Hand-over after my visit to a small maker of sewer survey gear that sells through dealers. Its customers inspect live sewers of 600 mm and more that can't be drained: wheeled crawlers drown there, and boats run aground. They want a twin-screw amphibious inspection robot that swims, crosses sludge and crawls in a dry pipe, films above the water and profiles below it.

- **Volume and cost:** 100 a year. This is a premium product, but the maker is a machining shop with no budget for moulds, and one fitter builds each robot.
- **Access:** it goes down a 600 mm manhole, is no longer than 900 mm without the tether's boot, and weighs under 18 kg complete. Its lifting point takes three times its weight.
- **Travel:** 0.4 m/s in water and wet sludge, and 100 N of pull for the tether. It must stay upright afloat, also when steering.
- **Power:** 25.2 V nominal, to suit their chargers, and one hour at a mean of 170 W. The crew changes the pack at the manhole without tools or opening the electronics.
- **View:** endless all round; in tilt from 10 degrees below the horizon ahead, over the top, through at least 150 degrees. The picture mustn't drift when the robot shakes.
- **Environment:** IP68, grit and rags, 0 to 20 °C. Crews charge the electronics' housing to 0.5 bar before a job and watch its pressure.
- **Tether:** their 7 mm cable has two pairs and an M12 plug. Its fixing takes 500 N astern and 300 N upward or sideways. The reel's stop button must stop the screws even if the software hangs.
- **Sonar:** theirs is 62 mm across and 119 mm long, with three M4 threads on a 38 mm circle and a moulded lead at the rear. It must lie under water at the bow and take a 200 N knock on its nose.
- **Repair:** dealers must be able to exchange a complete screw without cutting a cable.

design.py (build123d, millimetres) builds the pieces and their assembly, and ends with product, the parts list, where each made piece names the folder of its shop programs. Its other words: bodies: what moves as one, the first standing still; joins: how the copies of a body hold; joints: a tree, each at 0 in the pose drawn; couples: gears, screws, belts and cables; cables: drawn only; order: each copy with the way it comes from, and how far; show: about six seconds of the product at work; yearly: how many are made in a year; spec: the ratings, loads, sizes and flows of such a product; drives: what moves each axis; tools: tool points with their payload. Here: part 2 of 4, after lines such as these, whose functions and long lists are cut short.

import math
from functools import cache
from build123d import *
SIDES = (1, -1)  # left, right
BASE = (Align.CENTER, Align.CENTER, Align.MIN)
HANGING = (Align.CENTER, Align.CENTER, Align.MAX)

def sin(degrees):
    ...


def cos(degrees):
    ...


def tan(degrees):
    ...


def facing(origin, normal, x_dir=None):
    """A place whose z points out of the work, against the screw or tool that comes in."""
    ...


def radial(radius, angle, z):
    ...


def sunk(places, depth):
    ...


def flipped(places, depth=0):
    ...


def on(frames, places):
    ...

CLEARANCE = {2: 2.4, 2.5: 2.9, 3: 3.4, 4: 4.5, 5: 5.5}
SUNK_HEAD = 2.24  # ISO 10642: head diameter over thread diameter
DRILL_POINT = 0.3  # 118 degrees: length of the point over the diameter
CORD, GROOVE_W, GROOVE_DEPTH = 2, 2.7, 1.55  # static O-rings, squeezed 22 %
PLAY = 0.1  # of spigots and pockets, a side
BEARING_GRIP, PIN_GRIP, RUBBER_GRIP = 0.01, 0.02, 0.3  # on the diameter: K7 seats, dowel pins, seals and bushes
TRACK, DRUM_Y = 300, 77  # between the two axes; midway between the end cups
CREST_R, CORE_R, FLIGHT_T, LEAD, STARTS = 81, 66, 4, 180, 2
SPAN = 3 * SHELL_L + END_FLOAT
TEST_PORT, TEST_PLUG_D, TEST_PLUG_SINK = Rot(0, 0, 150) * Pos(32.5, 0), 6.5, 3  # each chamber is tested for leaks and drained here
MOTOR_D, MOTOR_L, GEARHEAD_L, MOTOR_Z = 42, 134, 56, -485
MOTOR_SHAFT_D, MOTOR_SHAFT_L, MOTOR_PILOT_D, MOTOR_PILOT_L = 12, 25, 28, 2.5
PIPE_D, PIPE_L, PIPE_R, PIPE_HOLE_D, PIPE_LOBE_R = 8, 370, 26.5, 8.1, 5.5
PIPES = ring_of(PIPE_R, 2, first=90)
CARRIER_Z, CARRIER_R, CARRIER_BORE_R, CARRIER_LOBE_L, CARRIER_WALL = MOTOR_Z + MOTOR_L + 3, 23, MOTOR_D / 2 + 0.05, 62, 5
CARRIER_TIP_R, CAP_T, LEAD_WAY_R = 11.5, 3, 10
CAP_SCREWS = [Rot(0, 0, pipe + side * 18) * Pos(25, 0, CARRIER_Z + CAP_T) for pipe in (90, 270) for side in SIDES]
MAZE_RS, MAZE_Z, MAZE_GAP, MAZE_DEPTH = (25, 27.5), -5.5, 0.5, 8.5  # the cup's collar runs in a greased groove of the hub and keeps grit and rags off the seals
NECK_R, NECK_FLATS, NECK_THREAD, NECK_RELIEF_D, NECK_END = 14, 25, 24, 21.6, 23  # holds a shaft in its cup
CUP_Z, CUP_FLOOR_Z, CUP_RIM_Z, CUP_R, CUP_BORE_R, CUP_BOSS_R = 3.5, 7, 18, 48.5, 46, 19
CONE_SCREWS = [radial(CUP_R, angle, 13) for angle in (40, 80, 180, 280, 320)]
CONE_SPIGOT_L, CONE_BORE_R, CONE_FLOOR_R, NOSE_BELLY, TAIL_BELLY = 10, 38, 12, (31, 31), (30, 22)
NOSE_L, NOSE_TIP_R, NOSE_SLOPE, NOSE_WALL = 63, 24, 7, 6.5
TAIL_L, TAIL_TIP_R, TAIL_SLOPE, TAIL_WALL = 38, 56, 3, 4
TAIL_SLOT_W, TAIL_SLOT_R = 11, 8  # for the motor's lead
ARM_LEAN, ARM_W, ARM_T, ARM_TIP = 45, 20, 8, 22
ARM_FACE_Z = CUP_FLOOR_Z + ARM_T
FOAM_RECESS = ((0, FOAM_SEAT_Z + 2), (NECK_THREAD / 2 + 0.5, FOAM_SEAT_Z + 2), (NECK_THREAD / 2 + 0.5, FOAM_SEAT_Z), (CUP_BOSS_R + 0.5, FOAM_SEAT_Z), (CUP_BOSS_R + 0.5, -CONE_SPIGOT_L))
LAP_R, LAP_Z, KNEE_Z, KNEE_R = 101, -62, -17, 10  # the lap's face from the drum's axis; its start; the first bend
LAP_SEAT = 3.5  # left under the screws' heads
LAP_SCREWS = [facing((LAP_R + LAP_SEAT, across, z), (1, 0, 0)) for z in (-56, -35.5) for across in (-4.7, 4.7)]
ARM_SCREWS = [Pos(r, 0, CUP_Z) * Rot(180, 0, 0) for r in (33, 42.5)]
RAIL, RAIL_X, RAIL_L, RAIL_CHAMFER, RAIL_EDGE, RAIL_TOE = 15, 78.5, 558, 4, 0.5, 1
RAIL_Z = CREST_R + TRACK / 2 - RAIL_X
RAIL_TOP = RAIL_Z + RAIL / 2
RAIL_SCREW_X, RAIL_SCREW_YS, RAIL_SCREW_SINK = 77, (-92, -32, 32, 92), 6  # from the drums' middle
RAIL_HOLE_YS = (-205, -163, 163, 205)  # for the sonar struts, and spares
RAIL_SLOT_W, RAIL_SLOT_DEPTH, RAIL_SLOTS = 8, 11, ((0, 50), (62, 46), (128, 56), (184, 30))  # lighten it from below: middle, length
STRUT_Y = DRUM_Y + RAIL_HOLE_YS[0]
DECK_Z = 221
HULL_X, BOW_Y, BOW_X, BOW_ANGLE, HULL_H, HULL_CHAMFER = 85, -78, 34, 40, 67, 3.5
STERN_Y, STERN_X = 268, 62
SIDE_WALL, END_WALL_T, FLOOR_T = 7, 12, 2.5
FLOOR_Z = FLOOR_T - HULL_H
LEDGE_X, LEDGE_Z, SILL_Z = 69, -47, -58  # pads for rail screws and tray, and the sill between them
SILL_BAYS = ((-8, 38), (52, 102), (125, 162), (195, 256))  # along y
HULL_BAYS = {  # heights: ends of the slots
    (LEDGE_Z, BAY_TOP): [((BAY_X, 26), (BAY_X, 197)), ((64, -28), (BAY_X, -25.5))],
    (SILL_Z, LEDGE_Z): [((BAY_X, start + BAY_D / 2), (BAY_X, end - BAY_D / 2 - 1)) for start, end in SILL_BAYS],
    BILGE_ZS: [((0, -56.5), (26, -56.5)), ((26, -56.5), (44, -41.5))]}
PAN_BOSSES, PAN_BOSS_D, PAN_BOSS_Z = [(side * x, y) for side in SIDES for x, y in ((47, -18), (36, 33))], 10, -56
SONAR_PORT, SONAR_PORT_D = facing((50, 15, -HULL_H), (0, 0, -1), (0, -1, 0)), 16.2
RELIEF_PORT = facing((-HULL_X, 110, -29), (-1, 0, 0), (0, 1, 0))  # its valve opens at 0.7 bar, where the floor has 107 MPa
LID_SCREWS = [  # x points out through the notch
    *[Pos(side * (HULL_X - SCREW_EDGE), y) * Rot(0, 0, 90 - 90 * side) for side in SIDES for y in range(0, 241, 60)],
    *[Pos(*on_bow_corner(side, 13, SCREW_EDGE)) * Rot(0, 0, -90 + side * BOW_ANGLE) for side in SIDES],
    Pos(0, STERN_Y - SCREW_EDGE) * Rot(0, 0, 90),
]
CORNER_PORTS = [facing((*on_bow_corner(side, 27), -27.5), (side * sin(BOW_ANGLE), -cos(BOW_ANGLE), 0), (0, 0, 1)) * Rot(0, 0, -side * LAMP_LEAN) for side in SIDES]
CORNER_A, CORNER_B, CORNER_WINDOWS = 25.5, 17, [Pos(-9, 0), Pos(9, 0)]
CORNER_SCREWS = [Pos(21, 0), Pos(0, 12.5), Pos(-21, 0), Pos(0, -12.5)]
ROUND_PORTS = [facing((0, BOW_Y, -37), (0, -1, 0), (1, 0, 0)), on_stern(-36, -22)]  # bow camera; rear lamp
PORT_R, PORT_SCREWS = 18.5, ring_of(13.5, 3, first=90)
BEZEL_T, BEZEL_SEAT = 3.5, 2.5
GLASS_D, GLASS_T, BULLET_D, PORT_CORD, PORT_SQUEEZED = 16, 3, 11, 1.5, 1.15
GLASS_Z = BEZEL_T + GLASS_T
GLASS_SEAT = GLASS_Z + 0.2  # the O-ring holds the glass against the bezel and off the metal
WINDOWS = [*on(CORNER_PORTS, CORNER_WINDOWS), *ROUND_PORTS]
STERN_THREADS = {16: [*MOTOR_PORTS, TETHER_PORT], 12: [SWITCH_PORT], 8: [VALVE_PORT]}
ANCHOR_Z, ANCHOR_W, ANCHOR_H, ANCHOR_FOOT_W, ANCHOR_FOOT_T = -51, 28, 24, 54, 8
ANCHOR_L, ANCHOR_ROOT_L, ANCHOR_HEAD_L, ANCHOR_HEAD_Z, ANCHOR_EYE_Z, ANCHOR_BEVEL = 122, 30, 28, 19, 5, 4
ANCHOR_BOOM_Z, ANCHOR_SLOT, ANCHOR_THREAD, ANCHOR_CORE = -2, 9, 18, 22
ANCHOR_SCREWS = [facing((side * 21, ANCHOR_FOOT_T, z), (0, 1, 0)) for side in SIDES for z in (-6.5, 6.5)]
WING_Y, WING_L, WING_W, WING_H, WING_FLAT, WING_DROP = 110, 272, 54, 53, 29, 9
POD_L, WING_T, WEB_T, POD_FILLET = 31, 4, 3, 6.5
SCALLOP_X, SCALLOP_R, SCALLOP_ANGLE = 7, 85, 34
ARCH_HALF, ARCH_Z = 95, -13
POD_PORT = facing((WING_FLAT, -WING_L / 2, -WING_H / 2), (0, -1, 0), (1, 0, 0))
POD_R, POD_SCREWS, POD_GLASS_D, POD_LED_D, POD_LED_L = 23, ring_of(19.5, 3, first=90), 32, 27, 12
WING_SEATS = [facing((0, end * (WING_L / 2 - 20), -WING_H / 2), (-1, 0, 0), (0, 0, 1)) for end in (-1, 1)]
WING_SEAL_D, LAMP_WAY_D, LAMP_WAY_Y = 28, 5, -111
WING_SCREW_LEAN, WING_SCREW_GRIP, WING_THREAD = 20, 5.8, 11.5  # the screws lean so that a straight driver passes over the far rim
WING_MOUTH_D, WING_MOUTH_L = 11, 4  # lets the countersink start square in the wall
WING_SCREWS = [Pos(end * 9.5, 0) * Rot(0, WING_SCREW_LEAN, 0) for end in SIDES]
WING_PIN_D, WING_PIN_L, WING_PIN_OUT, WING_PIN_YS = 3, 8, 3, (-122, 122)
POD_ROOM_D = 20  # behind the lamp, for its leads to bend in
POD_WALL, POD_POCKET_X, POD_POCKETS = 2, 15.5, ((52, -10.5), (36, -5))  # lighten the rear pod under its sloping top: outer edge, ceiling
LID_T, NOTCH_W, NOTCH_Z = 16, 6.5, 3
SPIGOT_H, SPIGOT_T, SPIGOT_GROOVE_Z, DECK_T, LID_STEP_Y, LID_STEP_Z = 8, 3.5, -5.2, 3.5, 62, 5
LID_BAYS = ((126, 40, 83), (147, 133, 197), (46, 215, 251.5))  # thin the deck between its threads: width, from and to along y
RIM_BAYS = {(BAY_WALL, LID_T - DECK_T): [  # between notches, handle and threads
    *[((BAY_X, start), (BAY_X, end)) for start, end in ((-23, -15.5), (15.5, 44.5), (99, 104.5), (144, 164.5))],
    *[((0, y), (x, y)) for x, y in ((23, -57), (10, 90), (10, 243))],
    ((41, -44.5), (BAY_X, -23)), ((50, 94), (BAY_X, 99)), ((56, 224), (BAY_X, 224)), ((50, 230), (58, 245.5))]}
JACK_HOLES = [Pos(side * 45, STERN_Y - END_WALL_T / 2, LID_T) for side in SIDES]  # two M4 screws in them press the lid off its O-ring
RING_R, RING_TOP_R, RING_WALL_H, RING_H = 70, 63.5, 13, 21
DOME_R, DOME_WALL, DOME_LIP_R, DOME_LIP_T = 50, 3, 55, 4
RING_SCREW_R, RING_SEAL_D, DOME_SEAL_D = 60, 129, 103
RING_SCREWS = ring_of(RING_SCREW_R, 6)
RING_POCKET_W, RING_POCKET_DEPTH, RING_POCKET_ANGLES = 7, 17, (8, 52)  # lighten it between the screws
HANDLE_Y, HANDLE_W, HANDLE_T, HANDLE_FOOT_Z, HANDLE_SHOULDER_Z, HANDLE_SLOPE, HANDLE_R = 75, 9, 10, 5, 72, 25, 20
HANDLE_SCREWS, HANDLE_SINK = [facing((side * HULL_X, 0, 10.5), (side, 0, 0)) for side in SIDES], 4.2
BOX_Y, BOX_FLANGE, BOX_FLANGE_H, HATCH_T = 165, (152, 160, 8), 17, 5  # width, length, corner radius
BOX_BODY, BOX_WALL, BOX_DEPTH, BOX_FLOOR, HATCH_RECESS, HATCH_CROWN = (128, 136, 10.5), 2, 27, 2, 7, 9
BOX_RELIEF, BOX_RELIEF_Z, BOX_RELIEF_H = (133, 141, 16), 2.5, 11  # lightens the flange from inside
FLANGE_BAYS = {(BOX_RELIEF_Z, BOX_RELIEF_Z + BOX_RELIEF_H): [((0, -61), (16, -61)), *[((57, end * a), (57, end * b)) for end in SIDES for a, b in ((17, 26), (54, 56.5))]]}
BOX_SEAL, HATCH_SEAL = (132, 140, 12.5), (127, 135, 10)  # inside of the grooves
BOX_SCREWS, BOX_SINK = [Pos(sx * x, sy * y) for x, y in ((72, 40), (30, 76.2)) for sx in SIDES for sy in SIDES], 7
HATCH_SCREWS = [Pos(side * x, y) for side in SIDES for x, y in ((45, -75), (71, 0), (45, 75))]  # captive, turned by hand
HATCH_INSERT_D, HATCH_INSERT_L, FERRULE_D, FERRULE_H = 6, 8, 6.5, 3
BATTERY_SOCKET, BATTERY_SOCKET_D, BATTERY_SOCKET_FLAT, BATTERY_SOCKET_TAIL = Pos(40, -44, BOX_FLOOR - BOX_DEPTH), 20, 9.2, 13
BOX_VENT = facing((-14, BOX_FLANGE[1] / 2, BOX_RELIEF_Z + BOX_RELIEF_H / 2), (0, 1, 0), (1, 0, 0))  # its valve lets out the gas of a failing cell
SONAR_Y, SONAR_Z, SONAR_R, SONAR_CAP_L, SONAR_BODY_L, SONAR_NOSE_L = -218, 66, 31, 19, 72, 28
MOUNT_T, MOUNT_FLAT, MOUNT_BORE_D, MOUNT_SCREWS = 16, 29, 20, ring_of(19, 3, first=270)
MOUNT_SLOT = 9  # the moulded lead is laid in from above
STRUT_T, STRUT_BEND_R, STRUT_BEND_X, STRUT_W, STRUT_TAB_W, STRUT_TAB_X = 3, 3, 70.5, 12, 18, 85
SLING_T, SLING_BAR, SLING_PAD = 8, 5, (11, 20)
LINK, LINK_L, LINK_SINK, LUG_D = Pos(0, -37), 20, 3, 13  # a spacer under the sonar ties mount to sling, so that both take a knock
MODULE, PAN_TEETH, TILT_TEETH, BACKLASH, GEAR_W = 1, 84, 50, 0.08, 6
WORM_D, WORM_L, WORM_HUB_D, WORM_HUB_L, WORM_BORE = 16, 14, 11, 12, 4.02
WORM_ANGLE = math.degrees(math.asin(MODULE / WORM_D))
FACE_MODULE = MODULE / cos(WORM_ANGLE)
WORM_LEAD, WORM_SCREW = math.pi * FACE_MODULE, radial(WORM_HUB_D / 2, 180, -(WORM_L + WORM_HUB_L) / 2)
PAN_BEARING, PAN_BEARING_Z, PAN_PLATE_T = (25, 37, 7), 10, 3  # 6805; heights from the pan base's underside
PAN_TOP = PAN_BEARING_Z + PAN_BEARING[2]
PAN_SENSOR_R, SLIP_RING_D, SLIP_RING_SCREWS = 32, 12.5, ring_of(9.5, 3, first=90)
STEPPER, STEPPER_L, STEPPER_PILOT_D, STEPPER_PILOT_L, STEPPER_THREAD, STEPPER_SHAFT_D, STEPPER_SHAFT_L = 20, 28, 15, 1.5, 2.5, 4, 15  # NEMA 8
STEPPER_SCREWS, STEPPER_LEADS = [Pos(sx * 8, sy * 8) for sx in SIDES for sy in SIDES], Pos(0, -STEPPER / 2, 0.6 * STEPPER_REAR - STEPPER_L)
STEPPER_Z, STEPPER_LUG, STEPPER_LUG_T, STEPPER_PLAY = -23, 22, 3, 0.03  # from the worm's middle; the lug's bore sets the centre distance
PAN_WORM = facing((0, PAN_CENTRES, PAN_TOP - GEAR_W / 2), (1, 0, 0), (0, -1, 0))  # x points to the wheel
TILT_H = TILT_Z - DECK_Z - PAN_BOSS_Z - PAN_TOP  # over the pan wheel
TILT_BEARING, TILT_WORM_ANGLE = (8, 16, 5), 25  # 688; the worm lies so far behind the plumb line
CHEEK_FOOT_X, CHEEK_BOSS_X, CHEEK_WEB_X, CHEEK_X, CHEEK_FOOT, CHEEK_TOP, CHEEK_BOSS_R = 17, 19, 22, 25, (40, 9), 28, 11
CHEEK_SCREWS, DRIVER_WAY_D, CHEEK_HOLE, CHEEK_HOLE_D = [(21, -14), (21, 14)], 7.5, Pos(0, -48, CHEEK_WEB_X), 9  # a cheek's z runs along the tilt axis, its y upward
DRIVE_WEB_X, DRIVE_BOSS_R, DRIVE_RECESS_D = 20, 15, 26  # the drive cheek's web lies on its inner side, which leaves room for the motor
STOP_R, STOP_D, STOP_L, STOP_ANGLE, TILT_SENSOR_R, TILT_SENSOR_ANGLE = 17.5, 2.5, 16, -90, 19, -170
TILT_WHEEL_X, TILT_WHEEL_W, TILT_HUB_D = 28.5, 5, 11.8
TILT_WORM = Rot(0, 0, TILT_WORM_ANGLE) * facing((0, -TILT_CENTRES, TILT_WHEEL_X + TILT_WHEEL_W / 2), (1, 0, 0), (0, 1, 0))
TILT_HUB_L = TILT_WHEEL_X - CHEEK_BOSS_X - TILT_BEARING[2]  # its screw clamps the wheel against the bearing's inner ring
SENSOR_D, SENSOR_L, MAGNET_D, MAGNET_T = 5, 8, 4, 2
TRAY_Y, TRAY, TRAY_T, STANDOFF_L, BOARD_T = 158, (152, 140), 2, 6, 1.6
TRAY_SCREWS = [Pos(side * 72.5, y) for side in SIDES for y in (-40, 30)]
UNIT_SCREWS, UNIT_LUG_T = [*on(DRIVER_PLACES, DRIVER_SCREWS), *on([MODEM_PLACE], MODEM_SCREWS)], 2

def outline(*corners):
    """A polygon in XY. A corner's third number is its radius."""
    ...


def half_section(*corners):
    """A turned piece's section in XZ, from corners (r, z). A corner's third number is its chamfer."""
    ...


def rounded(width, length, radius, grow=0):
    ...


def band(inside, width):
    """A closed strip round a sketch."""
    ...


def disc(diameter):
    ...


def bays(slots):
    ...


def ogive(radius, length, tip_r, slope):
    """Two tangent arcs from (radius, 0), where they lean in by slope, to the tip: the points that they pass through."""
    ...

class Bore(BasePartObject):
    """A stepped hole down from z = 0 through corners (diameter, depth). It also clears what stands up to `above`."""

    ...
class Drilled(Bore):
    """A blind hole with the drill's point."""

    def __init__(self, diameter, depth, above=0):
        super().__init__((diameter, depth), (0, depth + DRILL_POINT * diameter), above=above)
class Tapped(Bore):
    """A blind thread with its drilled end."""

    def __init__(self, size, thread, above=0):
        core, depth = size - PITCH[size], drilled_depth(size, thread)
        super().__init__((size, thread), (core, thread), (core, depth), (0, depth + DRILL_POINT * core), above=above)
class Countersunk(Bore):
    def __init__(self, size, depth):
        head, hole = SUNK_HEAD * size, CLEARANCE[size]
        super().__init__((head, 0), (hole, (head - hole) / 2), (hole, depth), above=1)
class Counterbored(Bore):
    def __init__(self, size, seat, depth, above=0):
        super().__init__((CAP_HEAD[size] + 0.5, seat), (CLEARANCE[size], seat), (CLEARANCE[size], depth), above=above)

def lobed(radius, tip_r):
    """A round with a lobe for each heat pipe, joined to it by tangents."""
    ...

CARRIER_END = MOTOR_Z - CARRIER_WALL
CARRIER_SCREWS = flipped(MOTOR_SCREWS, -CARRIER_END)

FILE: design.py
def make_motor_carrier():
    """Fits the motor closely and passes its heat to the pipes in its lobes."""
    pilot = MOTOR_PILOT_D + 0.1
    with BuildPart() as carrier:
        revolve(half_section((0, CARRIER_END), (CARRIER_R, CARRIER_END, 1), (CARRIER_R, CARRIER_Z - CARRIER_LOBE_L), (0, CARRIER_Z - CARRIER_LOBE_L)), Axis.Z)
        extrude(Pos(0, 0, CARRIER_Z) * lobed(CARRIER_R, CARRIER_TIP_R), amount=CARRIER_LOBE_L, dir=(0, 0, -1))
        with Locations((0, 0, CARRIER_Z)):
            Bore((2 * CARRIER_BORE_R + 1, 0), (2 * CARRIER_BORE_R, 0.5), (2 * CARRIER_BORE_R, CARRIER_Z - MOTOR_Z), (pilot, CARRIER_Z - MOTOR_Z), (pilot, CARRIER_Z - CARRIER_END))
        with Locations(*sunk(PIPES, -CARRIER_Z)):
            Drilled(PIPE_HOLE_D, CARRIER_LOBE_L + 0.5)
        with Locations(*sunk(CAP_SCREWS, CAP_T)):
            Tapped(3, 6.5)
        with Locations(*CARRIER_SCREWS):
            Bore((CLEARANCE[4], CARRIER_WALL))
    return carrier.part


# ================================================================ Frame
def make_end_cup():
    """Holds a shaft by its flats, is keyed to the arm by the notch in its rim, and carries nose or tail."""
    with BuildPart() as cup:
        section = half_section((0, CUP_Z), (MAZE_RS[0], CUP_Z), (MAZE_RS[0], MAZE_Z, 0.3), (MAZE_RS[1], MAZE_Z, 0.3), (MAZE_RS[1], CUP_Z), (CUP_R, CUP_Z, 0.8), (CUP_R, CUP_RIM_Z),
                               (CUP_BORE_R, CUP_RIM_Z, 0.5), (CUP_BORE_R, CUP_FLOOR_Z), (CUP_BOSS_R, CUP_FLOOR_Z), (CUP_BOSS_R, ARM_FACE_Z), (0, ARM_FACE_Z))
        revolve(section, Axis.Z)
        with BuildSketch():
            Circle(NECK_R)
            Rectangle(3 * NECK_R, NECK_FLATS, mode=Mode.INTERSECT)
        extrude(amount=CUP_RIM_Z, mode=Mode.SUBTRACT)
        with Locations((ARM_TIP, 0, CUP_FLOOR_Z)):
            Box(CUP_R, ARM_W + PLAY, CUP_RIM_Z, align=(Align.MIN, Align.CENTER, Align.MIN), mode=Mode.SUBTRACT)
        with Locations(*ARM_SCREWS):
            Countersunk(4, CUP_FLOOR_Z - CUP_Z)
        with Locations(*CONE_SCREWS):
            Bore((CLEARANCE[3], CUP_R - CUP_BORE_R + 0.5))
        with Locations(*sunk([TEST_PORT], -CUP_FLOOR_Z)):
            Bore((TEST_PLUG_D, CUP_FLOOR_Z - CUP_Z))  # the way to the hub's test plug
    return cup.part


CONE_HOLES = on([Pos(0, 0, -CUP_RIM_Z)], sunk(CONE_SCREWS, CUP_R - CUP_BORE_R + PLAY))


class ArmNotch(BasePartObject):
    def __init__(self):
        super().__init__(part=Solid.make_box(CUP_R, ARM_W + 1, CONE_SPIGOT_L), align=(Align.MIN, Align.CENTER, Align.MAX), mode=Mode.SUBTRACT)


def fairing(length, tip_r, slope, wall, belly):
    """A hollow cap on a spigot that is notched for the arm; z = 0 lies on the cup's rim."""
    spigot = CUP_BORE_R - PLAY
    with BuildPart() as cap:
        with BuildSketch(Plane.XZ):
            with BuildLine():
                for arc in ogive(CUP_R, length, tip_r, slope):
                    ThreePointArc(*arc)
                ThreePointArc((CONE_BORE_R, 0), belly, (CONE_FLOOR_R, length - wall))
                Polyline((0, length), (0, length - wall), (CONE_FLOOR_R, length - wall))
                Polyline((CUP_R, 0), (spigot, 0), (spigot, 0.8 - CONE_SPIGOT_L), (spigot - 0.8, -CONE_SPIGOT_L), (CONE_BORE_R, -CONE_SPIGOT_L), (CONE_BORE_R, 0))
            make_face()
        revolve(axis=Axis.Z)
        ArmNotch()
        with Locations(*CONE_HOLES):
            Bore((3, spigot - CONE_BORE_R + 0.5), above=0.5)  # M3
    return cap.part


def make_nose_cone():
    return fairing(NOSE_L, NOSE_TIP_R, NOSE_SLOPE, NOSE_WALL, NOSE_BELLY)


def make_tail_cap():
    with BuildPart() as cap:
        add(fairing(TAIL_L, TAIL_TIP_R, TAIL_SLOPE, TAIL_WALL, TAIL_BELLY))
        with BuildSketch(Plane.XY.offset(-CONE_SPIGOT_L)):
            SlotCenterPoint((CUP_R, 0), (TAIL_SLOT_R + TAIL_SLOT_W / 2, 0), TAIL_SLOT_W)
        extrude(amount=TAIL_L + CONE_SPIGOT_L, mode=Mode.SUBTRACT)
    return cap.part


def foam_core(length, wall, belly):
    """Keeps the water out of a cap; the robot needs this lift to float upright."""
    with BuildPart() as core:
        with BuildSketch(Plane.XZ):
            with BuildLine():
                ThreePointArc((CONE_BORE_R, 0), belly, (CONE_FLOOR_R, length - wall))
                Polyline((CONE_FLOOR_R, length - wall), (0, length - wall), *FOAM_RECESS, (CONE_BORE_R, -CONE_SPIGOT_L), (CONE_BORE_R, 0))
            make_face()
        revolve(axis=Axis.Z)
        ArmNotch()
    return core.part


def make_nose_foam():
    return foam_core(NOSE_L, NOSE_WALL, NOSE_BELLY)


def make_tail_foam():
    with BuildPart() as core:
        add(foam_core(TAIL_L, TAIL_WALL, TAIL_BELLY))
        with BuildSketch():
            SlotCenterPoint((CUP_R, 0), (0, 0), TAIL_SLOT_W)
            Circle(NECK_THREAD / 2)
        extrude(amount=TAIL_L, both=True, mode=Mode.SUBTRACT)
    return core.part


# Sling and struts lie square to the arms and tangent to the sonar's mount
SLING_R = (TRACK / 2 - CREST_R + SONAR_Z) * sin(ARM_LEAN) - SONAR_R - SLING_BAR / 2
SLING_HOLE = Pos(SLING_R, 0, ARM_FACE_Z)


def arm_profile():
    slant, shift = ARM_FACE_Z - KNEE_Z, ARM_T * tan(22.5)
    return outline((ARM_TIP, CUP_FLOOR_Z), (LAP_R - slant - shift, CUP_FLOOR_Z, KNEE_R - ARM_T + 3), (LAP_R - ARM_T, KNEE_Z - shift, KNEE_R - ARM_T + 3), (LAP_R - ARM_T, LAP_Z), (LAP_R, LAP_Z),
                   (LAP_R, KNEE_Z, KNEE_R), (LAP_R - slant, ARM_FACE_Z, KNEE_R), (ARM_TIP, ARM_FACE_Z))


def make_arm():
    with BuildPart() as arm:
        extrude(Plane.XZ * arm_profile(), amount=ARM_W / 2, both=True)
        chamfer(arm.edges().group_by(Axis.Y)[0] + arm.edges().group_by(Axis.Y)[-1], 0.5)
        with Locations(*sunk(LAP_SCREWS, LAP_SEAT)):
            Bore((3, ARM_T))  # M3
        with Locations(*sunk(ARM_SCREWS, CUP_FLOOR_Z - CUP_Z), SLING_HOLE):
            Bore((4, ARM_T))  # M4
    return arm.part


def arm_frame(side, end):
    """On a drum's axis at an end of its span: z outward, x toward the rail. end is -1 at the bow."""
    return facing((side * TRACK / 2, DRUM_Y + end * SPAN / 2, CREST_R), (0, end, 0), (-side * cos(ARM_LEAN), 0, sin(ARM_LEAN)))


RAIL_ENDS = [Pos(-RAIL_X, -DRUM_Y, -RAIL_Z) * arm_frame(1, end) for end in (-1, 1)]
RAIL_SCREWS = [facing((RAIL_SCREW_X - RAIL_X, y, -RAIL / 2), (0, 0, -1)) for y in RAIL_SCREW_YS]
RAIL_HOLES = [Pos(0, y, RAIL / 2) for y in RAIL_HOLE_YS]
RAIL_SLOT_PLACES = [(Pos(RAIL_SCREW_X - RAIL_X, end * y, -RAIL / 2), length) for y, length in RAIL_SLOTS for end in (SIDES if y else (1,))]


def make_rail():
    """Square bar, relieved toward the flights, with a lap for an arm at each end, where it slopes down to the arm's knee."""
    h, edge = RAIL / 2, RAIL / 2 - RAIL_EDGE
    with BuildPart() as rail:
        extrude(Plane.XZ * outline((-h, -h), (h - RAIL_CHAMFER, -h), (h, RAIL_CHAMFER - h), (h, edge), (edge, h), (-edge, h), (-h, edge)), amount=RAIL_L / 2, both=True)
        with Locations(*on(RAIL_ENDS, [facing((LAP_R + RAIL_TOE, 0, (RAIL_L - SPAN) / 2), (1, 0, 1))])):
            Box(3 * RAIL, 3 * RAIL, RAIL, align=BASE, mode=Mode.SUBTRACT)
        with Locations(*on(RAIL_ENDS, [Pos(LAP_R, 0, LAP_Z - PLAY)])):
            Box(RAIL, 2 * RAIL, -LAP_Z, align=(Align.MAX, Align.CENTER, Align.MIN), mode=Mode.SUBTRACT)
        with Locations(*on(RAIL_ENDS, LAP_SCREWS)):
            Counterbored(3, 0, LAP_SEAT, above=RAIL / 2)
        with Locations(*RAIL_SCREWS):
            Counterbored(4, RAIL_SCREW_SINK, RAIL)
        with Locations(*RAIL_HOLES):
            Tapped(3, 7)
        for place, length in RAIL_SLOT_PLACES:
            with BuildSketch(place):
                SlotOverall(length, RAIL_SLOT_W, rotation=90)
            extrude(amount=RAIL_SLOT_DEPTH, mode=Mode.SUBTRACT)
    return rail.part


def hull_plan():
    shoulder, quarter = BOW_Y + (HULL_X - BOW_X) * tan(BOW_ANGLE), STERN_Y - (HULL_X - STERN_X) * tan(BOW_ANGLE)
    half = [(BOW_X, BOW_Y, 5), (HULL_X, shoulder, 12), (HULL_X, quarter, 6), (STERN_X, STERN_Y, 6)]
    return outline(*half, *[(-x, y, r) for x, y, r in reversed(half)])


def hull_room(inset=0, side=HULL_X - SIDE_WALL):
    side, bow, stern = side - inset, BOW_Y + END_WALL_T + inset, STERN_Y - END_WALL_T - inset
    flat = BOW_X - (END_WALL_T + inset) * tan(BOW_ANGLE / 2)
    half = [(flat, bow), (side, bow + (side - flat) * tan(BOW_ANGLE)), (side, stern)]
    return outline(*[(x, y, 14 - inset) for x, y in half], *[(-x, y, 14 - inset) for x, y in reversed(half)])


def wing_frame(side):
    return Pos(side * HULL_X, WING_Y)


def wing_seats(side):
    return WING_SEATS if side > 0 else [Rot(0, 0, 180) * seat for seat in reversed(WING_SEATS)]


def wing_pins(side):
    return [facing((0, y, -WING_H / 2), (-side, 0, 0)) for y in WING_PIN_YS]


HULL_WING_SCREWS = sunk([place for side in SIDES for place in on([wing_frame(side)], on(wing_seats(side), WING_SCREWS))], -WING_SCREW_GRIP)
HULL_WING_MOUTHS = sunk(HULL_WING_SCREWS, -WING_MOUTH_L - DRILL_POINT * (WING_MOUTH_D - SUNK_HEAD * 4))
HULL_WING_PINS = flipped([place for side in SIDES for place in on([wing_frame(side)], wing_pins(side))])
HULL_LAMP_WAYS = [facing((side * HULL_X, WING_Y + LAMP_WAY_Y, -WING_H / 2), (side, 0, 0)) for side in SIDES]
HULL_RAIL_SCREWS = [facing((side * RAIL_SCREW_X, DRUM_Y + y, RAIL_TOP - DECK_Z), (0, 0, -1)) for side in SIDES for y in RAIL_SCREW_YS]
HULL_BEZEL_SCREWS = [*on(CORNER_PORTS, CORNER_SCREWS), *on(ROUND_PORTS, PORT_SCREWS)]
ANCHOR = Pos(0, STERN_Y, ANCHOR_Z)
TRAY_FRAME = Pos(0, TRAY_Y, LEDGE_Z)
FLOOR_BOSSES = [*[Pos(x, y) for x, y in PAN_BOSSES], *UNIT_SCREWS]


def corner_bezel_plan(grow=0):
    with BuildSketch() as flat:
        Ellipse(CORNER_A + grow, CORNER_B + grow)
    return flat.sketch


class WindowSeat(Bore):
    """Under a bezel: the glass, the O-ring below it, and the bore for what looks through it."""

    def __init__(self, glass_d, bore_d, depth):
        seal, floor = bore_d + 2 * PORT_CORD + 0.8, GLASS_Z + PORT_SQUEEZED
        super().__init__((glass_d + 0.2, GLASS_SEAT), (seal, GLASS_SEAT), (seal, floor), (bore_d, floor), (bore_d, depth))


def make_hull():
    with BuildPart() as hull:
        extrude(hull_plan(), amount=-HULL_H)
        chamfer(hull.edges().group_by(Axis.Z)[0], HULL_CHAMFER)
        extrude(hull_room(), amount=LEDGE_Z, mode=Mode.SUBTRACT)
        chamfer(hull.faces().sort_by(Axis.Z)[-1].inner_wires()[0].edges(), 0.8)  # leads the lid's O-ring in
        extrude(hull_room(side=LEDGE_X), amount=FLOOR_Z, mode=Mode.SUBTRACT)
        for start, end in SILL_BAYS:
            extrude(Pos(0, (start + end) / 2) * rounded(2 * (HULL_X - SIDE_WALL), end - start, 14), amount=SILL_Z, mode=Mode.SUBTRACT)
        for (low, high), slots in HULL_BAYS.items():
            extrude(Pos(0, 0, low) * bays(slots), amount=high - low, mode=Mode.SUBTRACT)
        with Locations(*sunk(FLOOR_BOSSES, -FLOOR_Z)):
            Cylinder(PAN_BOSS_D / 2, PAN_BOSS_Z - FLOOR_Z, align=BASE)
        with Locations(*[(side * (RAIL_X - RAIL / 2 - PLAY + RAIL), WING_Y, RAIL_TOP - DECK_Z) for side in SIDES]):
            Box(2 * RAIL, RAIL_L, RAIL, align=HANGING, mode=Mode.SUBTRACT)  # rebates for the rails
        for port in CORNER_PORTS:
            extrude(port * corner_bezel_plan(PLAY), amount=-BEZEL_T, mode=Mode.SUBTRACT)
        with Locations(*ROUND_PORTS):
            Bore((2 * (PORT_R + PLAY), BEZEL_T))
        with Locations(*WINDOWS):
            WindowSeat(GLASS_D, BULLET_D, END_WALL_T + 1)
        with Locations(*sunk(HULL_BEZEL_SCREWS, BEZEL_T)):
            Tapped(2.5, 6)
        for size, ports in STERN_THREADS.items():
            with Locations(*ports):
                Bore((size, END_WALL_T + 1))
        with Locations(*on([ANCHOR], sunk(ANCHOR_SCREWS, ANCHOR_FOOT_T))):
            Tapped(5, 7.5)
        with Locations(*HULL_WING_MOUTHS):
            Drilled(WING_MOUTH_D, WING_MOUTH_L)
        with Locations(*HULL_WING_SCREWS):
            Countersunk(4, SIDE_WALL + 1)
        with Locations(*HULL_WING_PINS):
            Drilled(WING_PIN_D + PLAY, WING_PIN_OUT + 0.5)
        with Locations(RELIEF_PORT):
            Bore((10 + 2 * PLAY, SIDE_WALL))
        with Locations(*HULL_LAMP_WAYS):
            Bore((LAMP_WAY_D, SIDE_WALL))
        with Locations(SONAR_PORT):
            Bore((SONAR_PORT_D, FLOOR_T))
        with Locations(*HULL_RAIL_SCREWS):
            Tapped(4, 8.5)
        with Locations(*LID_SCREWS):
            Tapped(3, 8)
        with Locations(*on([TRAY_FRAME], TRAY_SCREWS), *sunk(FLOOR_BOSSES, -PAN_BOSS_Z)):
            Tapped(3, 7)
    return hull.part


def scallop():
    run = WING_W + 5 - SCALLOP_X
    apex = SCALLOP_X - SCALLOP_R * (1 / cos(SCALLOP_ANGLE) - 1)
    half = (run + SCALLOP_X - apex) / tan(SCALLOP_ANGLE)
    return outline((apex, 0, SCALLOP_R), (WING_W + 5, -half), (WING_W + 5, half))


def make_left_wing():
    """Two pods joined by a scalloped plate and an arched web; the front pod holds a lamp."""
    gap, drop = WING_L - 2 * POD_L, WING_DROP / (WING_W - WING_FLAT)
    with BuildPart() as wing:
        profile = outline((0, 0), (0, -WING_H), (WING_FLAT, -WING_H), (WING_W, WING_DROP - WING_H), (WING_W, -WING_DROP), (WING_FLAT, 0))
        extrude(Plane.XZ * profile, amount=WING_L / 2, both=True)
        chamfer((wing.edges().group_by(Axis.Y)[0] + wing.edges().group_by(Axis.Y)[-1]).filter_by(lambda e: e.center().X > 1), 0.8)
        under_slope = facing((WING_FLAT, 0, -WING_T), (-drop, 0, -1), (0, 1, 0))
        extrude(Pos(WEB_T + WING_W, 0, -WING_T - WING_DROP) * rounded(2 * WING_W, gap, POD_FILLET), amount=-WING_H, mode=Mode.SUBTRACT)
        extrude(Pos((WEB_T + WING_FLAT) / 2, 0, -WING_T) * rounded(WING_FLAT - WEB_T, gap, POD_FILLET), amount=-WING_H, mode=Mode.SUBTRACT)
        extrude(under_slope * Pos(0, WING_W / 2) * rounded(gap, WING_W, POD_FILLET), amount=2 * WING_DROP, mode=Mode.SUBTRACT)
        extrude(scallop(), amount=-WING_H, mode=Mode.SUBTRACT)
        with BuildSketch(Plane.YZ):
            with BuildLine():
                arch = ThreePointArc((-ARCH_HALF, -WING_H), (0, ARCH_Z), (ARCH_HALF, -WING_H))
                Line(arch @ 1, arch @ 0)
            make_face()
        extrude(amount=WEB_T + 1, mode=Mode.SUBTRACT)
        for edge, ceiling in POD_POCKETS:
            pocket = rounded(edge - POD_POCKET_X, POD_L - 2 * POD_WALL, POD_FILLET)
            extrude(Pos((POD_POCKET_X + edge) / 2, (WING_L - POD_L) / 2, ceiling) * pocket, amount=-WING_H, mode=Mode.SUBTRACT)
        with Locations(POD_PORT):
            Bore((2 * (POD_R + PLAY), BEZEL_T))
            WindowSeat(POD_GLASS_D, POD_LED_D, GLASS_SEAT + POD_LED_L)
            Bore((POD_ROOM_D, WING_L / 2 + LAMP_WAY_Y + 3))
        with Locations(*on([POD_PORT], sunk(POD_SCREWS, BEZEL_T))):
            Tapped(2.5, 6)
        with Locations(facing((0, LAMP_WAY_Y, -WING_H / 2), (-1, 0, 0))):
            Bore((LAMP_WAY_D, WING_FLAT))
        with Locations(*on(WING_SEATS, WING_SCREWS)):
            Tapped(4, WING_THREAD, above=1)
        with Locations(*wing_pins(1)):
            Drilled(WING_PIN_D - PIN_GRIP, WING_PIN_L - WING_PIN_OUT + 1)
        for seat in WING_SEATS:
            extrude(seat * band(disc(WING_SEAL_D), GROOVE_W), amount=-GROOVE_DEPTH, mode=Mode.SUBTRACT)
    return wing.part


def make_right_wing():
    with BuildPart() as wing:
        add(mirror(make_left_wing(), about=Plane.YZ, mode=Mode.PRIVATE))
    return wing.part


def bezel(plan, windows, window_d, screws):
    with BuildPart() as plate:
        extrude(plan, amount=-BEZEL_T)
        with Locations(*windows):
            Bore((window_d + 3, 0), (window_d, 1.5), (window_d, BEZEL_T))
        with Locations(*screws):
            Counterbored(2.5, BEZEL_SEAT, BEZEL_T)
    return plate.part


def make_pod_bezel():
    return bezel(disc(2 * POD_R), [Pos(0, 0)], POD_GLASS_D - 3, POD_SCREWS)


def make_port_bezel():
    return bezel(disc(2 * PORT_R), [Pos(0, 0)], GLASS_D - 3, PORT_SCREWS)


def make_corner_bezel():
    return bezel(corner_bezel_plan(), CORNER_WINDOWS, GLASS_D - 3, CORNER_SCREWS)


ANCHOR_EYE = facing((0, ANCHOR_L, ANCHOR_EYE_Z), (0, 1, 0))


def make_tether_anchor():
    """An outrigger whose head holds the tether's termination, so that the plug takes no pull. The tether lifts out through the slot."""
    low, neck = -ANCHOR_H / 2, ANCHOR_L - ANCHOR_HEAD_L
    with BuildPart() as anchor:
        side_view = outline((0, low), (ANCHOR_L, low), (ANCHOR_L, ANCHOR_HEAD_Z), (neck + ANCHOR_BEVEL, ANCHOR_HEAD_Z), (neck, ANCHOR_HEAD_Z - ANCHOR_BEVEL),
                            (neck, ANCHOR_BOOM_Z), (ANCHOR_ROOT_L, ANCHOR_BOOM_Z), (ANCHOR_ROOT_L, -low), (0, -low))
        extrude(Plane.YZ * side_view, amount=ANCHOR_FOOT_W / 2, both=True)
        half = [(ANCHOR_FOOT_W / 2, 0), (ANCHOR_FOOT_W / 2, ANCHOR_FOOT_T), (ANCHOR_W / 2 - 4, ANCHOR_FOOT_T, 5.5), (ANCHOR_W / 2 - 4, neck - 20, 10), (ANCHOR_W / 2, neck - 8), (ANCHOR_W / 2, ANCHOR_L)]
        extrude(outline(*half, *[(-x, *rest) for x, *rest in reversed(half)]), amount=2 * ANCHOR_HEAD_Z, both=True, mode=Mode.INTERSECT)
        with Locations(*[facing((side * ANCHOR_W / 2, ANCHOR_L, ANCHOR_HEAD_Z - ANCHOR_BEVEL), (side, 0, 1), (0, 1, 0)) for side in SIDES]):
            Box(2 * ANCHOR_HEAD_L, ANCHOR_W, ANCHOR_BEVEL, align=BASE, mode=Mode.SUBTRACT)  # bevels along the head
        with Locations(ANCHOR_EYE):
            Bore((16, ANCHOR_THREAD), (14.5, ANCHOR_THREAD), (14.5, ANCHOR_CORE), (ANCHOR_SLOT, ANCHOR_CORE), (ANCHOR_SLOT, ANCHOR_HEAD_L + 2))  # M16 x 1.5
        with Locations((0, ANCHOR_L, ANCHOR_EYE_Z)):
            Box(ANCHOR_SLOT, ANCHOR_HEAD_L, ANCHOR_HEAD_Z, align=(Align.CENTER, Align.MAX, Align.MIN), mode=Mode.SUBTRACT)
        with Locations(*ANCHOR_SCREWS):
            Bore((CLEARANCE[5], ANCHOR_FOOT_T), above=2)
    return anchor.part


# ================================================================ Lid, dome, handle and battery box
LID_HANDLE_HOLES = on([Pos(0, HANDLE_Y)], sunk(HANDLE_SCREWS, HANDLE_W))
BOX_FRAME = Pos(0, BOX_Y, LID_T)


def lid_notches():
    with BuildSketch() as notches:
        with Locations(*on(LID_SCREWS, [Pos(NOTCH_W, 0)])):
            SlotCenterToCenter(2 * NOTCH_W, NOTCH_W)
    return notches.sketch

def make_lid():
    with BuildPart() as lid:
        extrude(hull_plan(), amount=LID_T)
        chamfer(lid.edges().group_by(Axis.Z)[-1], 0.8)
        extrude(hull_room(PLAY), amount=-SPIGOT_H)
        chamfer(lid.edges().group_by(Axis.Z)[0], 0.8)
        extrude(Pos(0, 0, SPIGOT_GROOVE_Z) * band(hull_room(GROOVE_DEPTH), 3), amount=GROOVE_W, dir=(0, 0, 1), mode=Mode.SUBTRACT)
        extrude(Pos(0, 0, LID_STEP_Z) * hull_room(SPIGOT_T), amount=-LID_T, mode=Mode.SUBTRACT)
        with BuildSketch(Plane.XY.offset(LID_T - DECK_T)) as bay:
            add(hull_room(SPIGOT_T))
            with Locations((0, LID_STEP_Y)):
                Rectangle(3 * HULL_X, STERN_Y, align=(Align.CENTER, Align.MAX), mode=Mode.INTERSECT)
            fillet(bay.vertices().group_by(Axis.Y)[-1], 9)
        extrude(amount=-LID_T, mode=Mode.SUBTRACT)
        for width, start, end in LID_BAYS:
            extrude(Pos(0, (start + end) / 2, LID_T - DECK_T) * rounded(width, end - start, 9), amount=-LID_T, mode=Mode.SUBTRACT)
        for (low, high), slots in RIM_BAYS.items():
            extrude(Pos(0, 0, low) * bays(slots), amount=high - low, mode=Mode.SUBTRACT)
        Cylinder(DOME_R - DOME_WALL, 3 * LID_T, mode=Mode.SUBTRACT)
        extrude(BOX_FRAME * rounded(*BOX_BODY, 0.5), amount=-LID_T, mode=Mode.SUBTRACT)
        extrude(BOX_FRAME * band(rounded(*BOX_SEAL), GROOVE_W), amount=-GROOVE_DEPTH, mode=Mode.SUBTRACT)
        extrude(Pos(0, 0, LID_T) * band(disc(RING_SEAL_D), GROOVE_W), amount=-GROOVE_DEPTH, mode=Mode.SUBTRACT)
        extrude(Pos(0, 0, NOTCH_Z) * lid_notches(), amount=LID_T, mode=Mode.SUBTRACT)
        for side in SIDES:
            extrude(Pos(side * HULL_X, HANDLE_Y, HANDLE_FOOT_Z) * rounded(2 * HANDLE_W, HANDLE_T + 2 * PLAY, 1.6), amount=LID_T, mode=Mode.SUBTRACT)
        with Locations(*sunk(LID_SCREWS, -NOTCH_Z)):
            Bore((CLEARANCE[3], NOTCH_Z))
        with Locations(*sunk(RING_SCREWS, -LID_T)):
            Bore((CLEARANCE[4], DECK_T))
        with Locations(*on([BOX_FRAME], BOX_SCREWS)):
            Tapped(3, 7)
        with Locations(*LID_HANDLE_HOLES):
            Tapped(4, 8.5)
        with Locations(*JACK_HOLES):
            Bore((4, LID_T))  # M4
    return lid.part


def make_dome_ring():
    bore, lip = DOME_R + 0.2, DOME_LIP_R + 0.2
    with BuildPart() as ring:
        revolve(half_section((lip, 0, 0.5), (RING_R, 0, 0.5), (RING_R, RING_WALL_H), (RING_TOP_R, RING_H), (bore, RING_H, 0.8), (bore, DOME_LIP_T), (lip, DOME_LIP_T)), Axis.Z)
        extrude(Pos(0, 0, DOME_LIP_T) * band(disc(DOME_SEAL_D), GROOVE_W), amount=GROOVE_DEPTH, mode=Mode.SUBTRACT)
        with BuildSketch():
            with PolarLocations(0, len(RING_SCREWS)):
                SlotArc(Edge.make_circle(RING_SCREW_R, start_angle=RING_POCKET_ANGLES[0], end_angle=RING_POCKET_ANGLES[1]), RING_POCKET_W)
        extrude(amount=RING_POCKET_DEPTH, mode=Mode.SUBTRACT)
        with Locations(*flipped(RING_SCREWS)):
            Tapped(4, 8.5)
    return ring.part


def gable(inset):
    x, shoulder = HULL_X - inset, HANDLE_SHOULDER_Z - inset * tan((90 - HANDLE_SLOPE) / 2)
    return [(x, HANDLE_FOOT_Z), (x, shoulder, HANDLE_R - inset), (0, shoulder + x * tan(HANDLE_SLOPE), HANDLE_R + 5 - inset), (-x, shoulder, HANDLE_R - inset), (-x, HANDLE_FOOT_Z)]


def make_handle():
    with BuildPart() as handle:
        extrude(Plane.XZ * outline(*gable(0), *reversed(gable(HANDLE_W))), amount=HANDLE_T / 2, both=True)
        chamfer(handle.edges().group_by(Axis.Y)[0] + handle.edges().group_by(Axis.Y)[-1], 1)
        with Locations(*HANDLE_SCREWS):
            Counterbored(4, HANDLE_SINK, HANDLE_W)
    return handle.part


def battery_socket_plan(play=0):
    """The flat sets the poles to the pack."""
    with BuildSketch() as plan:
        Circle(BATTERY_SOCKET_D / 2 + play)
        with Locations((BATTERY_SOCKET_FLAT + play, 0)):
            Rectangle(5, BATTERY_SOCKET_D, align=(Align.MIN, Align.CENTER), mode=Mode.SUBTRACT)
    return plan.sketch


def make_battery_box():
    """A sealed well, so that the hull keeps its pressure while the pack is changed. Its walls guide the pack within 0.5 mm."""
    with BuildPart() as box:
        extrude(rounded(*BOX_FLANGE), amount=BOX_FLANGE_H)
        extrude(rounded(*BOX_BODY), amount=-BOX_DEPTH)
        chamfer(box.edges().group_by(Axis.Z)[0], 1)
        extrude(Pos(0, 0, BOX_FLOOR - BOX_DEPTH) * rounded(*BOX_BODY, -BOX_WALL), amount=BOX_DEPTH + BOX_FLANGE_H, mode=Mode.SUBTRACT)
        extrude(Pos(0, 0, BOX_RELIEF_Z) * rounded(*BOX_RELIEF), amount=BOX_RELIEF_H, mode=Mode.SUBTRACT)
        for (low, high), slots in FLANGE_BAYS.items():
            extrude(Pos(0, 0, low) * bays(slots), amount=high - low, mode=Mode.SUBTRACT)
        extrude(Pos(0, 0, BOX_FLANGE_H) * band(rounded(*HATCH_SEAL), GROOVE_W), amount=-GROOVE_DEPTH, mode=Mode.SUBTRACT)
        with Locations(*sunk(BOX_SCREWS, -BOX_FLANGE_H)):
            Counterbored(3, BOX_SINK, BOX_FLANGE_H)
        with Locations(*sunk(HATCH_SCREWS, -BOX_FLANGE_H)):
            Tapped(HATCH_INSERT_D, HATCH_INSERT_L + 1)
        with Locations(BOX_VENT):
            Bore((10, (BOX_FLANGE[1] - BOX_RELIEF[1]) / 2))  # M10
        extrude(BATTERY_SOCKET * battery_socket_plan(PLAY), amount=-BOX_FLOOR, mode=Mode.SUBTRACT)
    return box.part


def make_hatch():
    with BuildPart() as hatch:
        extrude(rounded(*BOX_FLANGE), amount=HATCH_T)
        chamfer(hatch.edges().group_by(Axis.Z)[-1], 0.5)
        extrude(rounded(*BOX_BODY), amount=HATCH_CROWN)
        chamfer(hatch.edges().group_by(Axis.Z)[-1], 1)
        extrude(rounded(*BOX_BODY, -BOX_WALL), amount=HATCH_RECESS, mode=Mode.SUBTRACT)  # takes the foam that holds the pack down
        with Locations(*sunk(HATCH_SCREWS, -HATCH_T)):
            Bore((FERRULE_D, HATCH_T))
    return hatch.part


# ================================================================ Sonar carriage
STRUT_BEND = Vector(STRUT_BEND_X, RAIL_TOP - STRUT_BEND_R - SONAR_Z)  # centre of the bend from the sonar's axis, seen from the bow
STRUT_ANGLE = math.degrees(math.atan2(STRUT_BEND.Y, STRUT_BEND.X) + math.asin((MOUNT_FLAT + STRUT_BEND_R + STRUT_T) / STRUT_BEND.length))
STRUT_LEG = math.sqrt(STRUT_BEND.length**2 - (MOUNT_FLAT + STRUT_BEND_R + STRUT_T) ** 2)  # from the bend to the screw
STRUT_REACH = SONAR_Y + MOUNT_T / 2 - STRUT_Y
MOUNT_ANGLES = (STRUT_ANGLE - 90, 270 - STRUT_ANGLE)
MOUNT_FLATS, MOUNT_THREAD = [radial(MOUNT_FLAT, angle, -MOUNT_T / 2) for angle in MOUNT_ANGLES], 10.5


def strut_leg():
    """The leg laid flat: x runs down from the end of the bend, y along the rail."""
    half, slant = STRUT_TAB_W / 2, STRUT_W / 2 * math.hypot(1, STRUT_REACH / (STRUT_LEG - 16))
    return outline((0, half), (0, -half), (8, -slant, 5), (STRUT_LEG - 8, STRUT_REACH - STRUT_W / 2, 5), (STRUT_LEG + 7, STRUT_REACH - STRUT_W / 2, 3),
                   (STRUT_LEG + 7, STRUT_REACH + STRUT_W / 2, 3), (STRUT_LEG - 6, STRUT_REACH + STRUT_W / 2, 5), (7, half, 5))


def strut_tab():
    """The tab laid flat: x runs outward from the start of the bend."""
    length, half = STRUT_TAB_X - STRUT_BEND_X, STRUT_TAB_W / 2
    return outline((0, -half), (length, -half, 3), (length, half, 3), (0, half))


STRUT_LEG_FRAME = Pos(0, 0, -STRUT_BEND_R) * Rot(0, -STRUT_ANGLE, 0) * facing((0, 0, STRUT_BEND_R + STRUT_T), (0, 0, -1), (-1, 0, 0))
STRUT_SCREW = Pos(RAIL_X - STRUT_BEND_X, 0, STRUT_T)


def make_left_strut():
    """z = 0 lies on the rail, x = 0 at the start of the bend."""
    with BuildPart() as strut:
        extrude(strut_tab(), amount=STRUT_T)
        with BuildSketch(Plane.YZ):
            Rectangle(STRUT_TAB_W, STRUT_T, align=(Align.CENTER, Align.MIN))
        revolve(axis=Axis((0, 0, -STRUT_BEND_R), (0, -1, 0)), revolution_arc=STRUT_ANGLE)
        extrude(STRUT_LEG_FRAME * strut_leg(), amount=STRUT_T)
        with Locations(STRUT_SCREW):
            Countersunk(3, STRUT_T)
        with Locations(STRUT_LEG_FRAME * Pos(STRUT_LEG, STRUT_REACH, STRUT_T)):
            Bore((CLEARANCE[4], STRUT_T))
    return strut.part


def make_right_strut():
    with BuildPart() as strut:
        add(mirror(make_left_strut(), about=Plane.YZ, mode=Mode.PRIVATE))
    return strut.part


def make_sonar_mount():
    with BuildPart() as mount:
        with BuildSketch() as plan:
            Circle(SONAR_R)
            SlotCenterPoint((0, LINK.position.Y / 2), (0, LINK.position.Y), LUG_D)
            fillet(plan.vertices().filter_by(lambda v: 1 < abs(v.X) < LUG_D and v.Y > -SONAR_R), 5.5)
            with Locations(*[Rot(0, 0, angle) * Pos(MOUNT_FLAT, 0) for angle in MOUNT_ANGLES]):
                Rectangle(5, SONAR_R, align=(Align.MIN, Align.CENTER), mode=Mode.SUBTRACT)
            Circle(MOUNT_BORE_D / 2, mode=Mode.SUBTRACT)
            Rectangle(MOUNT_SLOT, SONAR_R, align=(Align.CENTER, Align.MIN), mode=Mode.SUBTRACT)
        extrude(amount=-MOUNT_T)
        chamfer(mount.edges().group_by(Axis.Z)[0], 0.8)
        with Locations(*MOUNT_FLATS):
            Tapped(4, MOUNT_THREAD)
        with Locations(*flipped([LINK], MOUNT_T)):
            Counterbored(4, LINK_SINK, MOUNT_T)
        with Locations(*flipped(MOUNT_SCREWS, MOUNT_T)):
            Counterbored(4, MOUNT_T - 8, MOUNT_T)
    return mount.part


SLING_EYES = [Pos(side * (TRACK / 2 - SLING_R * cos(ARM_LEAN)), CREST_R - SONAR_Z + SLING_R * sin(ARM_LEAN)) * Rot(0, 0, -side * ARM_LEAN) for side in SIDES]


def make_sonar_sling():
    """A V between the two front arms in which the sonar lies."""
    x, y = SLING_EYES[0].position.X, SLING_EYES[0].position.Y
    with BuildPart() as sling:
        with BuildSketch():
            edges = [[(x + s * cos(ARM_LEAN), y - s * sin(ARM_LEAN)), (0, -r / cos(ARM_LEAN), r), (-x - s * cos(ARM_LEAN), y - s * sin(ARM_LEAN))]
                     for s, r in ((-SLING_BAR / 2, SONAR_R), (SLING_BAR / 2, SONAR_R + SLING_BAR))]
            add(outline(*edges[0], *reversed(edges[1])))
            with Locations(*SLING_EYES):
                RectangleRounded(*SLING_PAD, 2)
                Circle(CLEARANCE[4] / 2, mode=Mode.SUBTRACT)
            with Locations(LINK):
                Circle(LUG_D / 2 - 1)
                Circle(2, mode=Mode.SUBTRACT)  # M4
        extrude(amount=SLING_T)
    return sling.part


# ================================================================ Camera head
def gear_plan(teeth):
    """Involute teeth of 20 degrees, one of them on +x."""
    pitch_r = FACE_MODULE * teeth / 2
    base_r, root_r, tip_r = pitch_r * cos(20), pitch_r - 1.25 * MODULE, pitch_r + MODULE
    involute = lambda r: math.tan(a := math.acos(min(base_r / r, 1))) - a
    half = lambda r: math.degrees((math.pi * MODULE - BACKLASH) / 4 / pitch_r + involute(pitch_r) - involute(r))
    at = lambda r, angle: (r * cos(angle), r * sin(angle))
    with BuildSketch() as plan:
        with BuildLine():
            for k in range(teeth):
                middle, step = 360 * k / teeth, 360 / teeth
                for way in SIDES:
                    ThreePointArc(*[at(r, middle + way * half(r)) for r in (root_r, pitch_r, tip_r)])
                Line(at(tip_r, middle - half(tip_r)), at(tip_r, middle + half(tip_r)))
                Line(at(root_r, middle + half(root_r)), at(root_r, middle + step - half(root_r)))
        make_face()
    return plan.sketch


def worm_wheel(teeth, start, width):
    """Right-handed teeth at the worm's angle; half way up, one of them lies on +x."""
    plan, twist = gear_plan(teeth), math.degrees(width * tan(WORM_ANGLE) / (FACE_MODULE * teeth))
    with BuildPart() as wheel:
        loft([Pos(0, 0, start) * Rot(0, 0, -twist) * plan, Pos(0, 0, start + width) * Rot(0, 0, twist) * plan], ruled=True)
    return wheel.part


WORM_ROOT_R, WORM_TIP_R, WORM_END = WORM_D / 2 - 1.25 * MODULE, WORM_D / 2 + MODULE, -WORM_L / 2 - WORM_HUB_L


def worm_gap(r):
    return (WORM_LEAD + BACKLASH) / 2 + (2 * r - WORM_D) * tan(20)


def make_worm():
    """Right-handed; its groove crosses +x at z = 0."""
    half, bore, hub, over = WORM_L / 2, WORM_BORE / 2, WORM_HUB_D / 2, WORM_TIP_R + 0.2
    with BuildPart() as groove:
        section = half_section(*[(r, side * worm_gap(r) / 2) for r, side in ((WORM_ROOT_R, -1), (over, -1), (over, 1), (WORM_ROOT_R, 1))])
        sweep(section, Edge.make_helix(WORM_LEAD, WORM_LEAD, WORM_D / 2), is_frenet=True)
    with BuildPart() as worm:
        revolve(Rot(0, 0, 90) * half_section((bore, WORM_END), (hub, WORM_END), (hub, -half), (WORM_TIP_R, -half), (WORM_TIP_R, half), (bore, half)), Axis.Z)
        for turn in range(-3, 3):
            add(Pos(0, 0, turn * WORM_LEAD) * groove.part, mode=Mode.SUBTRACT)
        with Locations(WORM_SCREW):
            Bore((3, hub - 1), above=0.5)  # M3
    return worm.part


PAN_SENSOR, LUG_FACE = Pos(0, -PAN_SENSOR_R), Pos(0, 0, STEPPER_Z + STEPPER_LUG_T)
LUG_SCREWS = on([LUG_FACE], STEPPER_SCREWS)


def stepper_lug():
    """Holds a NEMA 8 motor; z is the axis of its worm."""
    with BuildPart() as lug:
        with BuildSketch(LUG_FACE):
            Rectangle(STEPPER_LUG, STEPPER_LUG)
            Circle((STEPPER_PILOT_D + STEPPER_PLAY) / 2, mode=Mode.SUBTRACT)
            with Locations(*STEPPER_SCREWS):
                Circle(CLEARANCE[2] / 2, mode=Mode.SUBTRACT)
        extrude(amount=-STEPPER_LUG_T)
    return lug.part


def make_pan_base():
    """A plate with the hollow post for bearing and slip ring, and the motor's lug."""
    post = PAN_BEARING[0] / 2 - 0.01
    with BuildPart() as base:
        half = [(8, -38, 6), (53, -23, 5), (53, -13, 5), (28, -2, 10), (28, 20, 10), (42, 28, 5), (42, 38, 5), (27, 44, 10), (27, 63, 3)]
        extrude(outline(*half, *[(-x, y, r) for x, y, r in reversed(half)]), amount=PAN_PLATE_T)
        revolve(half_section((0, 0), (post + 1.8, 0), (post + 1.8, PAN_BEARING_Z), (post, PAN_BEARING_Z), (post, PAN_TOP, 0.4), (0, PAN_TOP)), Axis.Z)
        add(PAN_WORM * stepper_lug())
        with Locations(*[(side * x, y, PAN_PLATE_T) for side in SIDES for x, y in CHEEK_SCREWS]):
            Bore((DRIVER_WAY_D, PAN_PLATE_T))  # the cheeks' screws are driven through these
        with Locations((0, 0, PAN_TOP)):
            Bore((SLIP_RING_D + 0.5, PAN_TOP))
        with Locations(*sunk(SLIP_RING_SCREWS, -PAN_TOP)):
            Tapped(2, 5)
        with Locations(*[(x, y, PAN_PLATE_T) for x, y in PAN_BOSSES]):
            Bore((CLEARANCE[3], PAN_PLATE_T))
        with Locations(PAN_SENSOR * Pos(0, 0, PAN_PLATE_T)):
            Bore((SENSOR_D + 0.1, PAN_PLATE_T))
    return base.part


PAN_WHEEL_SCREWS = [facing((side * x, y, -GEAR_W), (0, 0, -1)) for side in SIDES for x, y in CHEEK_SCREWS]
PAN_MAGNET = facing((0, -PAN_SENSOR_R, -GEAR_W), (0, 0, -1))


def make_pan_wheel():
    """z = 0 is its top, on which the cheeks stand and clamp the bearing."""
    seat, width = (PAN_BEARING[1] - BEARING_GRIP) / 2, PAN_BEARING[2]
    with BuildPart() as wheel:
        add(worm_wheel(PAN_TEETH, -GEAR_W, GEAR_W))
        Cylinder(seat + 2.5, width + 2, align=HANGING)
        Bore((2 * seat + 0.8, 0), (2 * seat, 0.4), (2 * seat, width), (2 * seat - 3, width), (2 * seat - 3, width + 2))
        with Locations(*PAN_WHEEL_SCREWS):
            Countersunk(3, GEAR_W)
        with Locations(PAN_MAGNET):
            Bore((MAGNET_D + 0.1, MAGNET_T))
    return wheel.part


CHEEK_FOOT_HOLES = [facing((y, -TILT_H, x), (0, -1, 0)) for x, y in CHEEK_SCREWS]
CHEEK_TOP_HOLE = facing((0, CHEEK_TOP, CHEEK_WEB_X), (0, 1, 0))
STOP_PLACE, TILT_SENSOR = Rot(0, 0, STOP_ANGLE) * Pos(STOP_R, 0), Rot(0, 0, TILT_SENSOR_ANGLE) * Pos(TILT_SENSOR_R, 0)


def cheek(web_x, boss_r, *front_edge):
    """Around the tilt axis: a web with its foot, the bearing's boss and the shroud's post."""
    foot = CHEEK_FOOT[0] / 2
    with BuildPart() as body:
        web = outline((-foot, -TILT_H), (foot, -TILT_H), (foot, -60, 8), (boss_r + 2, 6, 8), (5, CHEEK_TOP), (-5, CHEEK_TOP), *front_edge, (-foot, -60, 8))
        extrude(Pos(0, 0, web_x) * web, amount=CHEEK_X - CHEEK_WEB_X)
        with BuildSketch(Plane.XY.offset(CHEEK_BOSS_X)):
            Circle(boss_r)
            Rectangle(10, CHEEK_TOP, align=(Align.CENTER, Align.MIN))
        extrude(amount=CHEEK_X - CHEEK_BOSS_X)
        with Locations((0, -TILT_H, CHEEK_FOOT_X)):
            Box(*CHEEK_FOOT, CHEEK_X - CHEEK_FOOT_X, align=(Align.CENTER, Align.MIN, Align.MIN))
        with Locations(facing((0, 0, CHEEK_BOSS_X), (0, 0, -1))):
            Bore((TILT_BEARING[1] - BEARING_GRIP, TILT_BEARING[2]), (13.5, TILT_BEARING[2]), (13.5, CHEEK_X - CHEEK_BOSS_X))
        with Locations(*CHEEK_FOOT_HOLES):
            Bore((3, CHEEK_FOOT[1] - 2), (2.5, CHEEK_FOOT[1] - 2), (2.5, CHEEK_FOOT[1] - 1), (0, CHEEK_FOOT[1] - 0.25))  # M3
        with Locations(CHEEK_TOP_HOLE):
            Tapped(2.5, 6)
    return body.part


def make_cheek():
    """The camera's lead passes through it."""
    with BuildPart() as plain:
        add(cheek(CHEEK_WEB_X, CHEEK_BOSS_R, (-CHEEK_BOSS_R - 2, 6, 8)))
        with Locations(*flipped([CHEEK_HOLE])):
            Bore((CHEEK_HOLE_D, CHEEK_X - CHEEK_WEB_X))
    return plain.part


def make_drive_cheek():
    """Carries the tilt motor, the stop pin and the home sensor."""
    front = -TILT_SENSOR_R - SENSOR_D
    with BuildPart() as driven:
        add(cheek(CHEEK_FOOT_X, DRIVE_BOSS_R, (front, 4, 8), (front, -10, 8)))
        add(TILT_WORM * stepper_lug())
        with Locations(facing((0, 0, CHEEK_FOOT_X), (0, 0, -1))):
            Bore((DRIVE_RECESS_D, CHEEK_BOSS_X - CHEEK_FOOT_X))  # clears the trunnion's flange
        for place, d in ((STOP_PLACE, STOP_D - PIN_GRIP), (TILT_SENSOR, SENSOR_D + 0.1)):
            with Locations(place * Pos(0, 0, DRIVE_WEB_X)):
                Bore((d, DRIVE_WEB_X - CHEEK_FOOT_X))
    return driven.part


TRUNNION_FLAT_X, TRUNNION_END, TRUNNION_BORE_R = TILT_WHEEL_X - TILT_HUB_L - 0.4, TILT_WHEEL_X + TILT_WHEEL_W - 0.4, 2.1
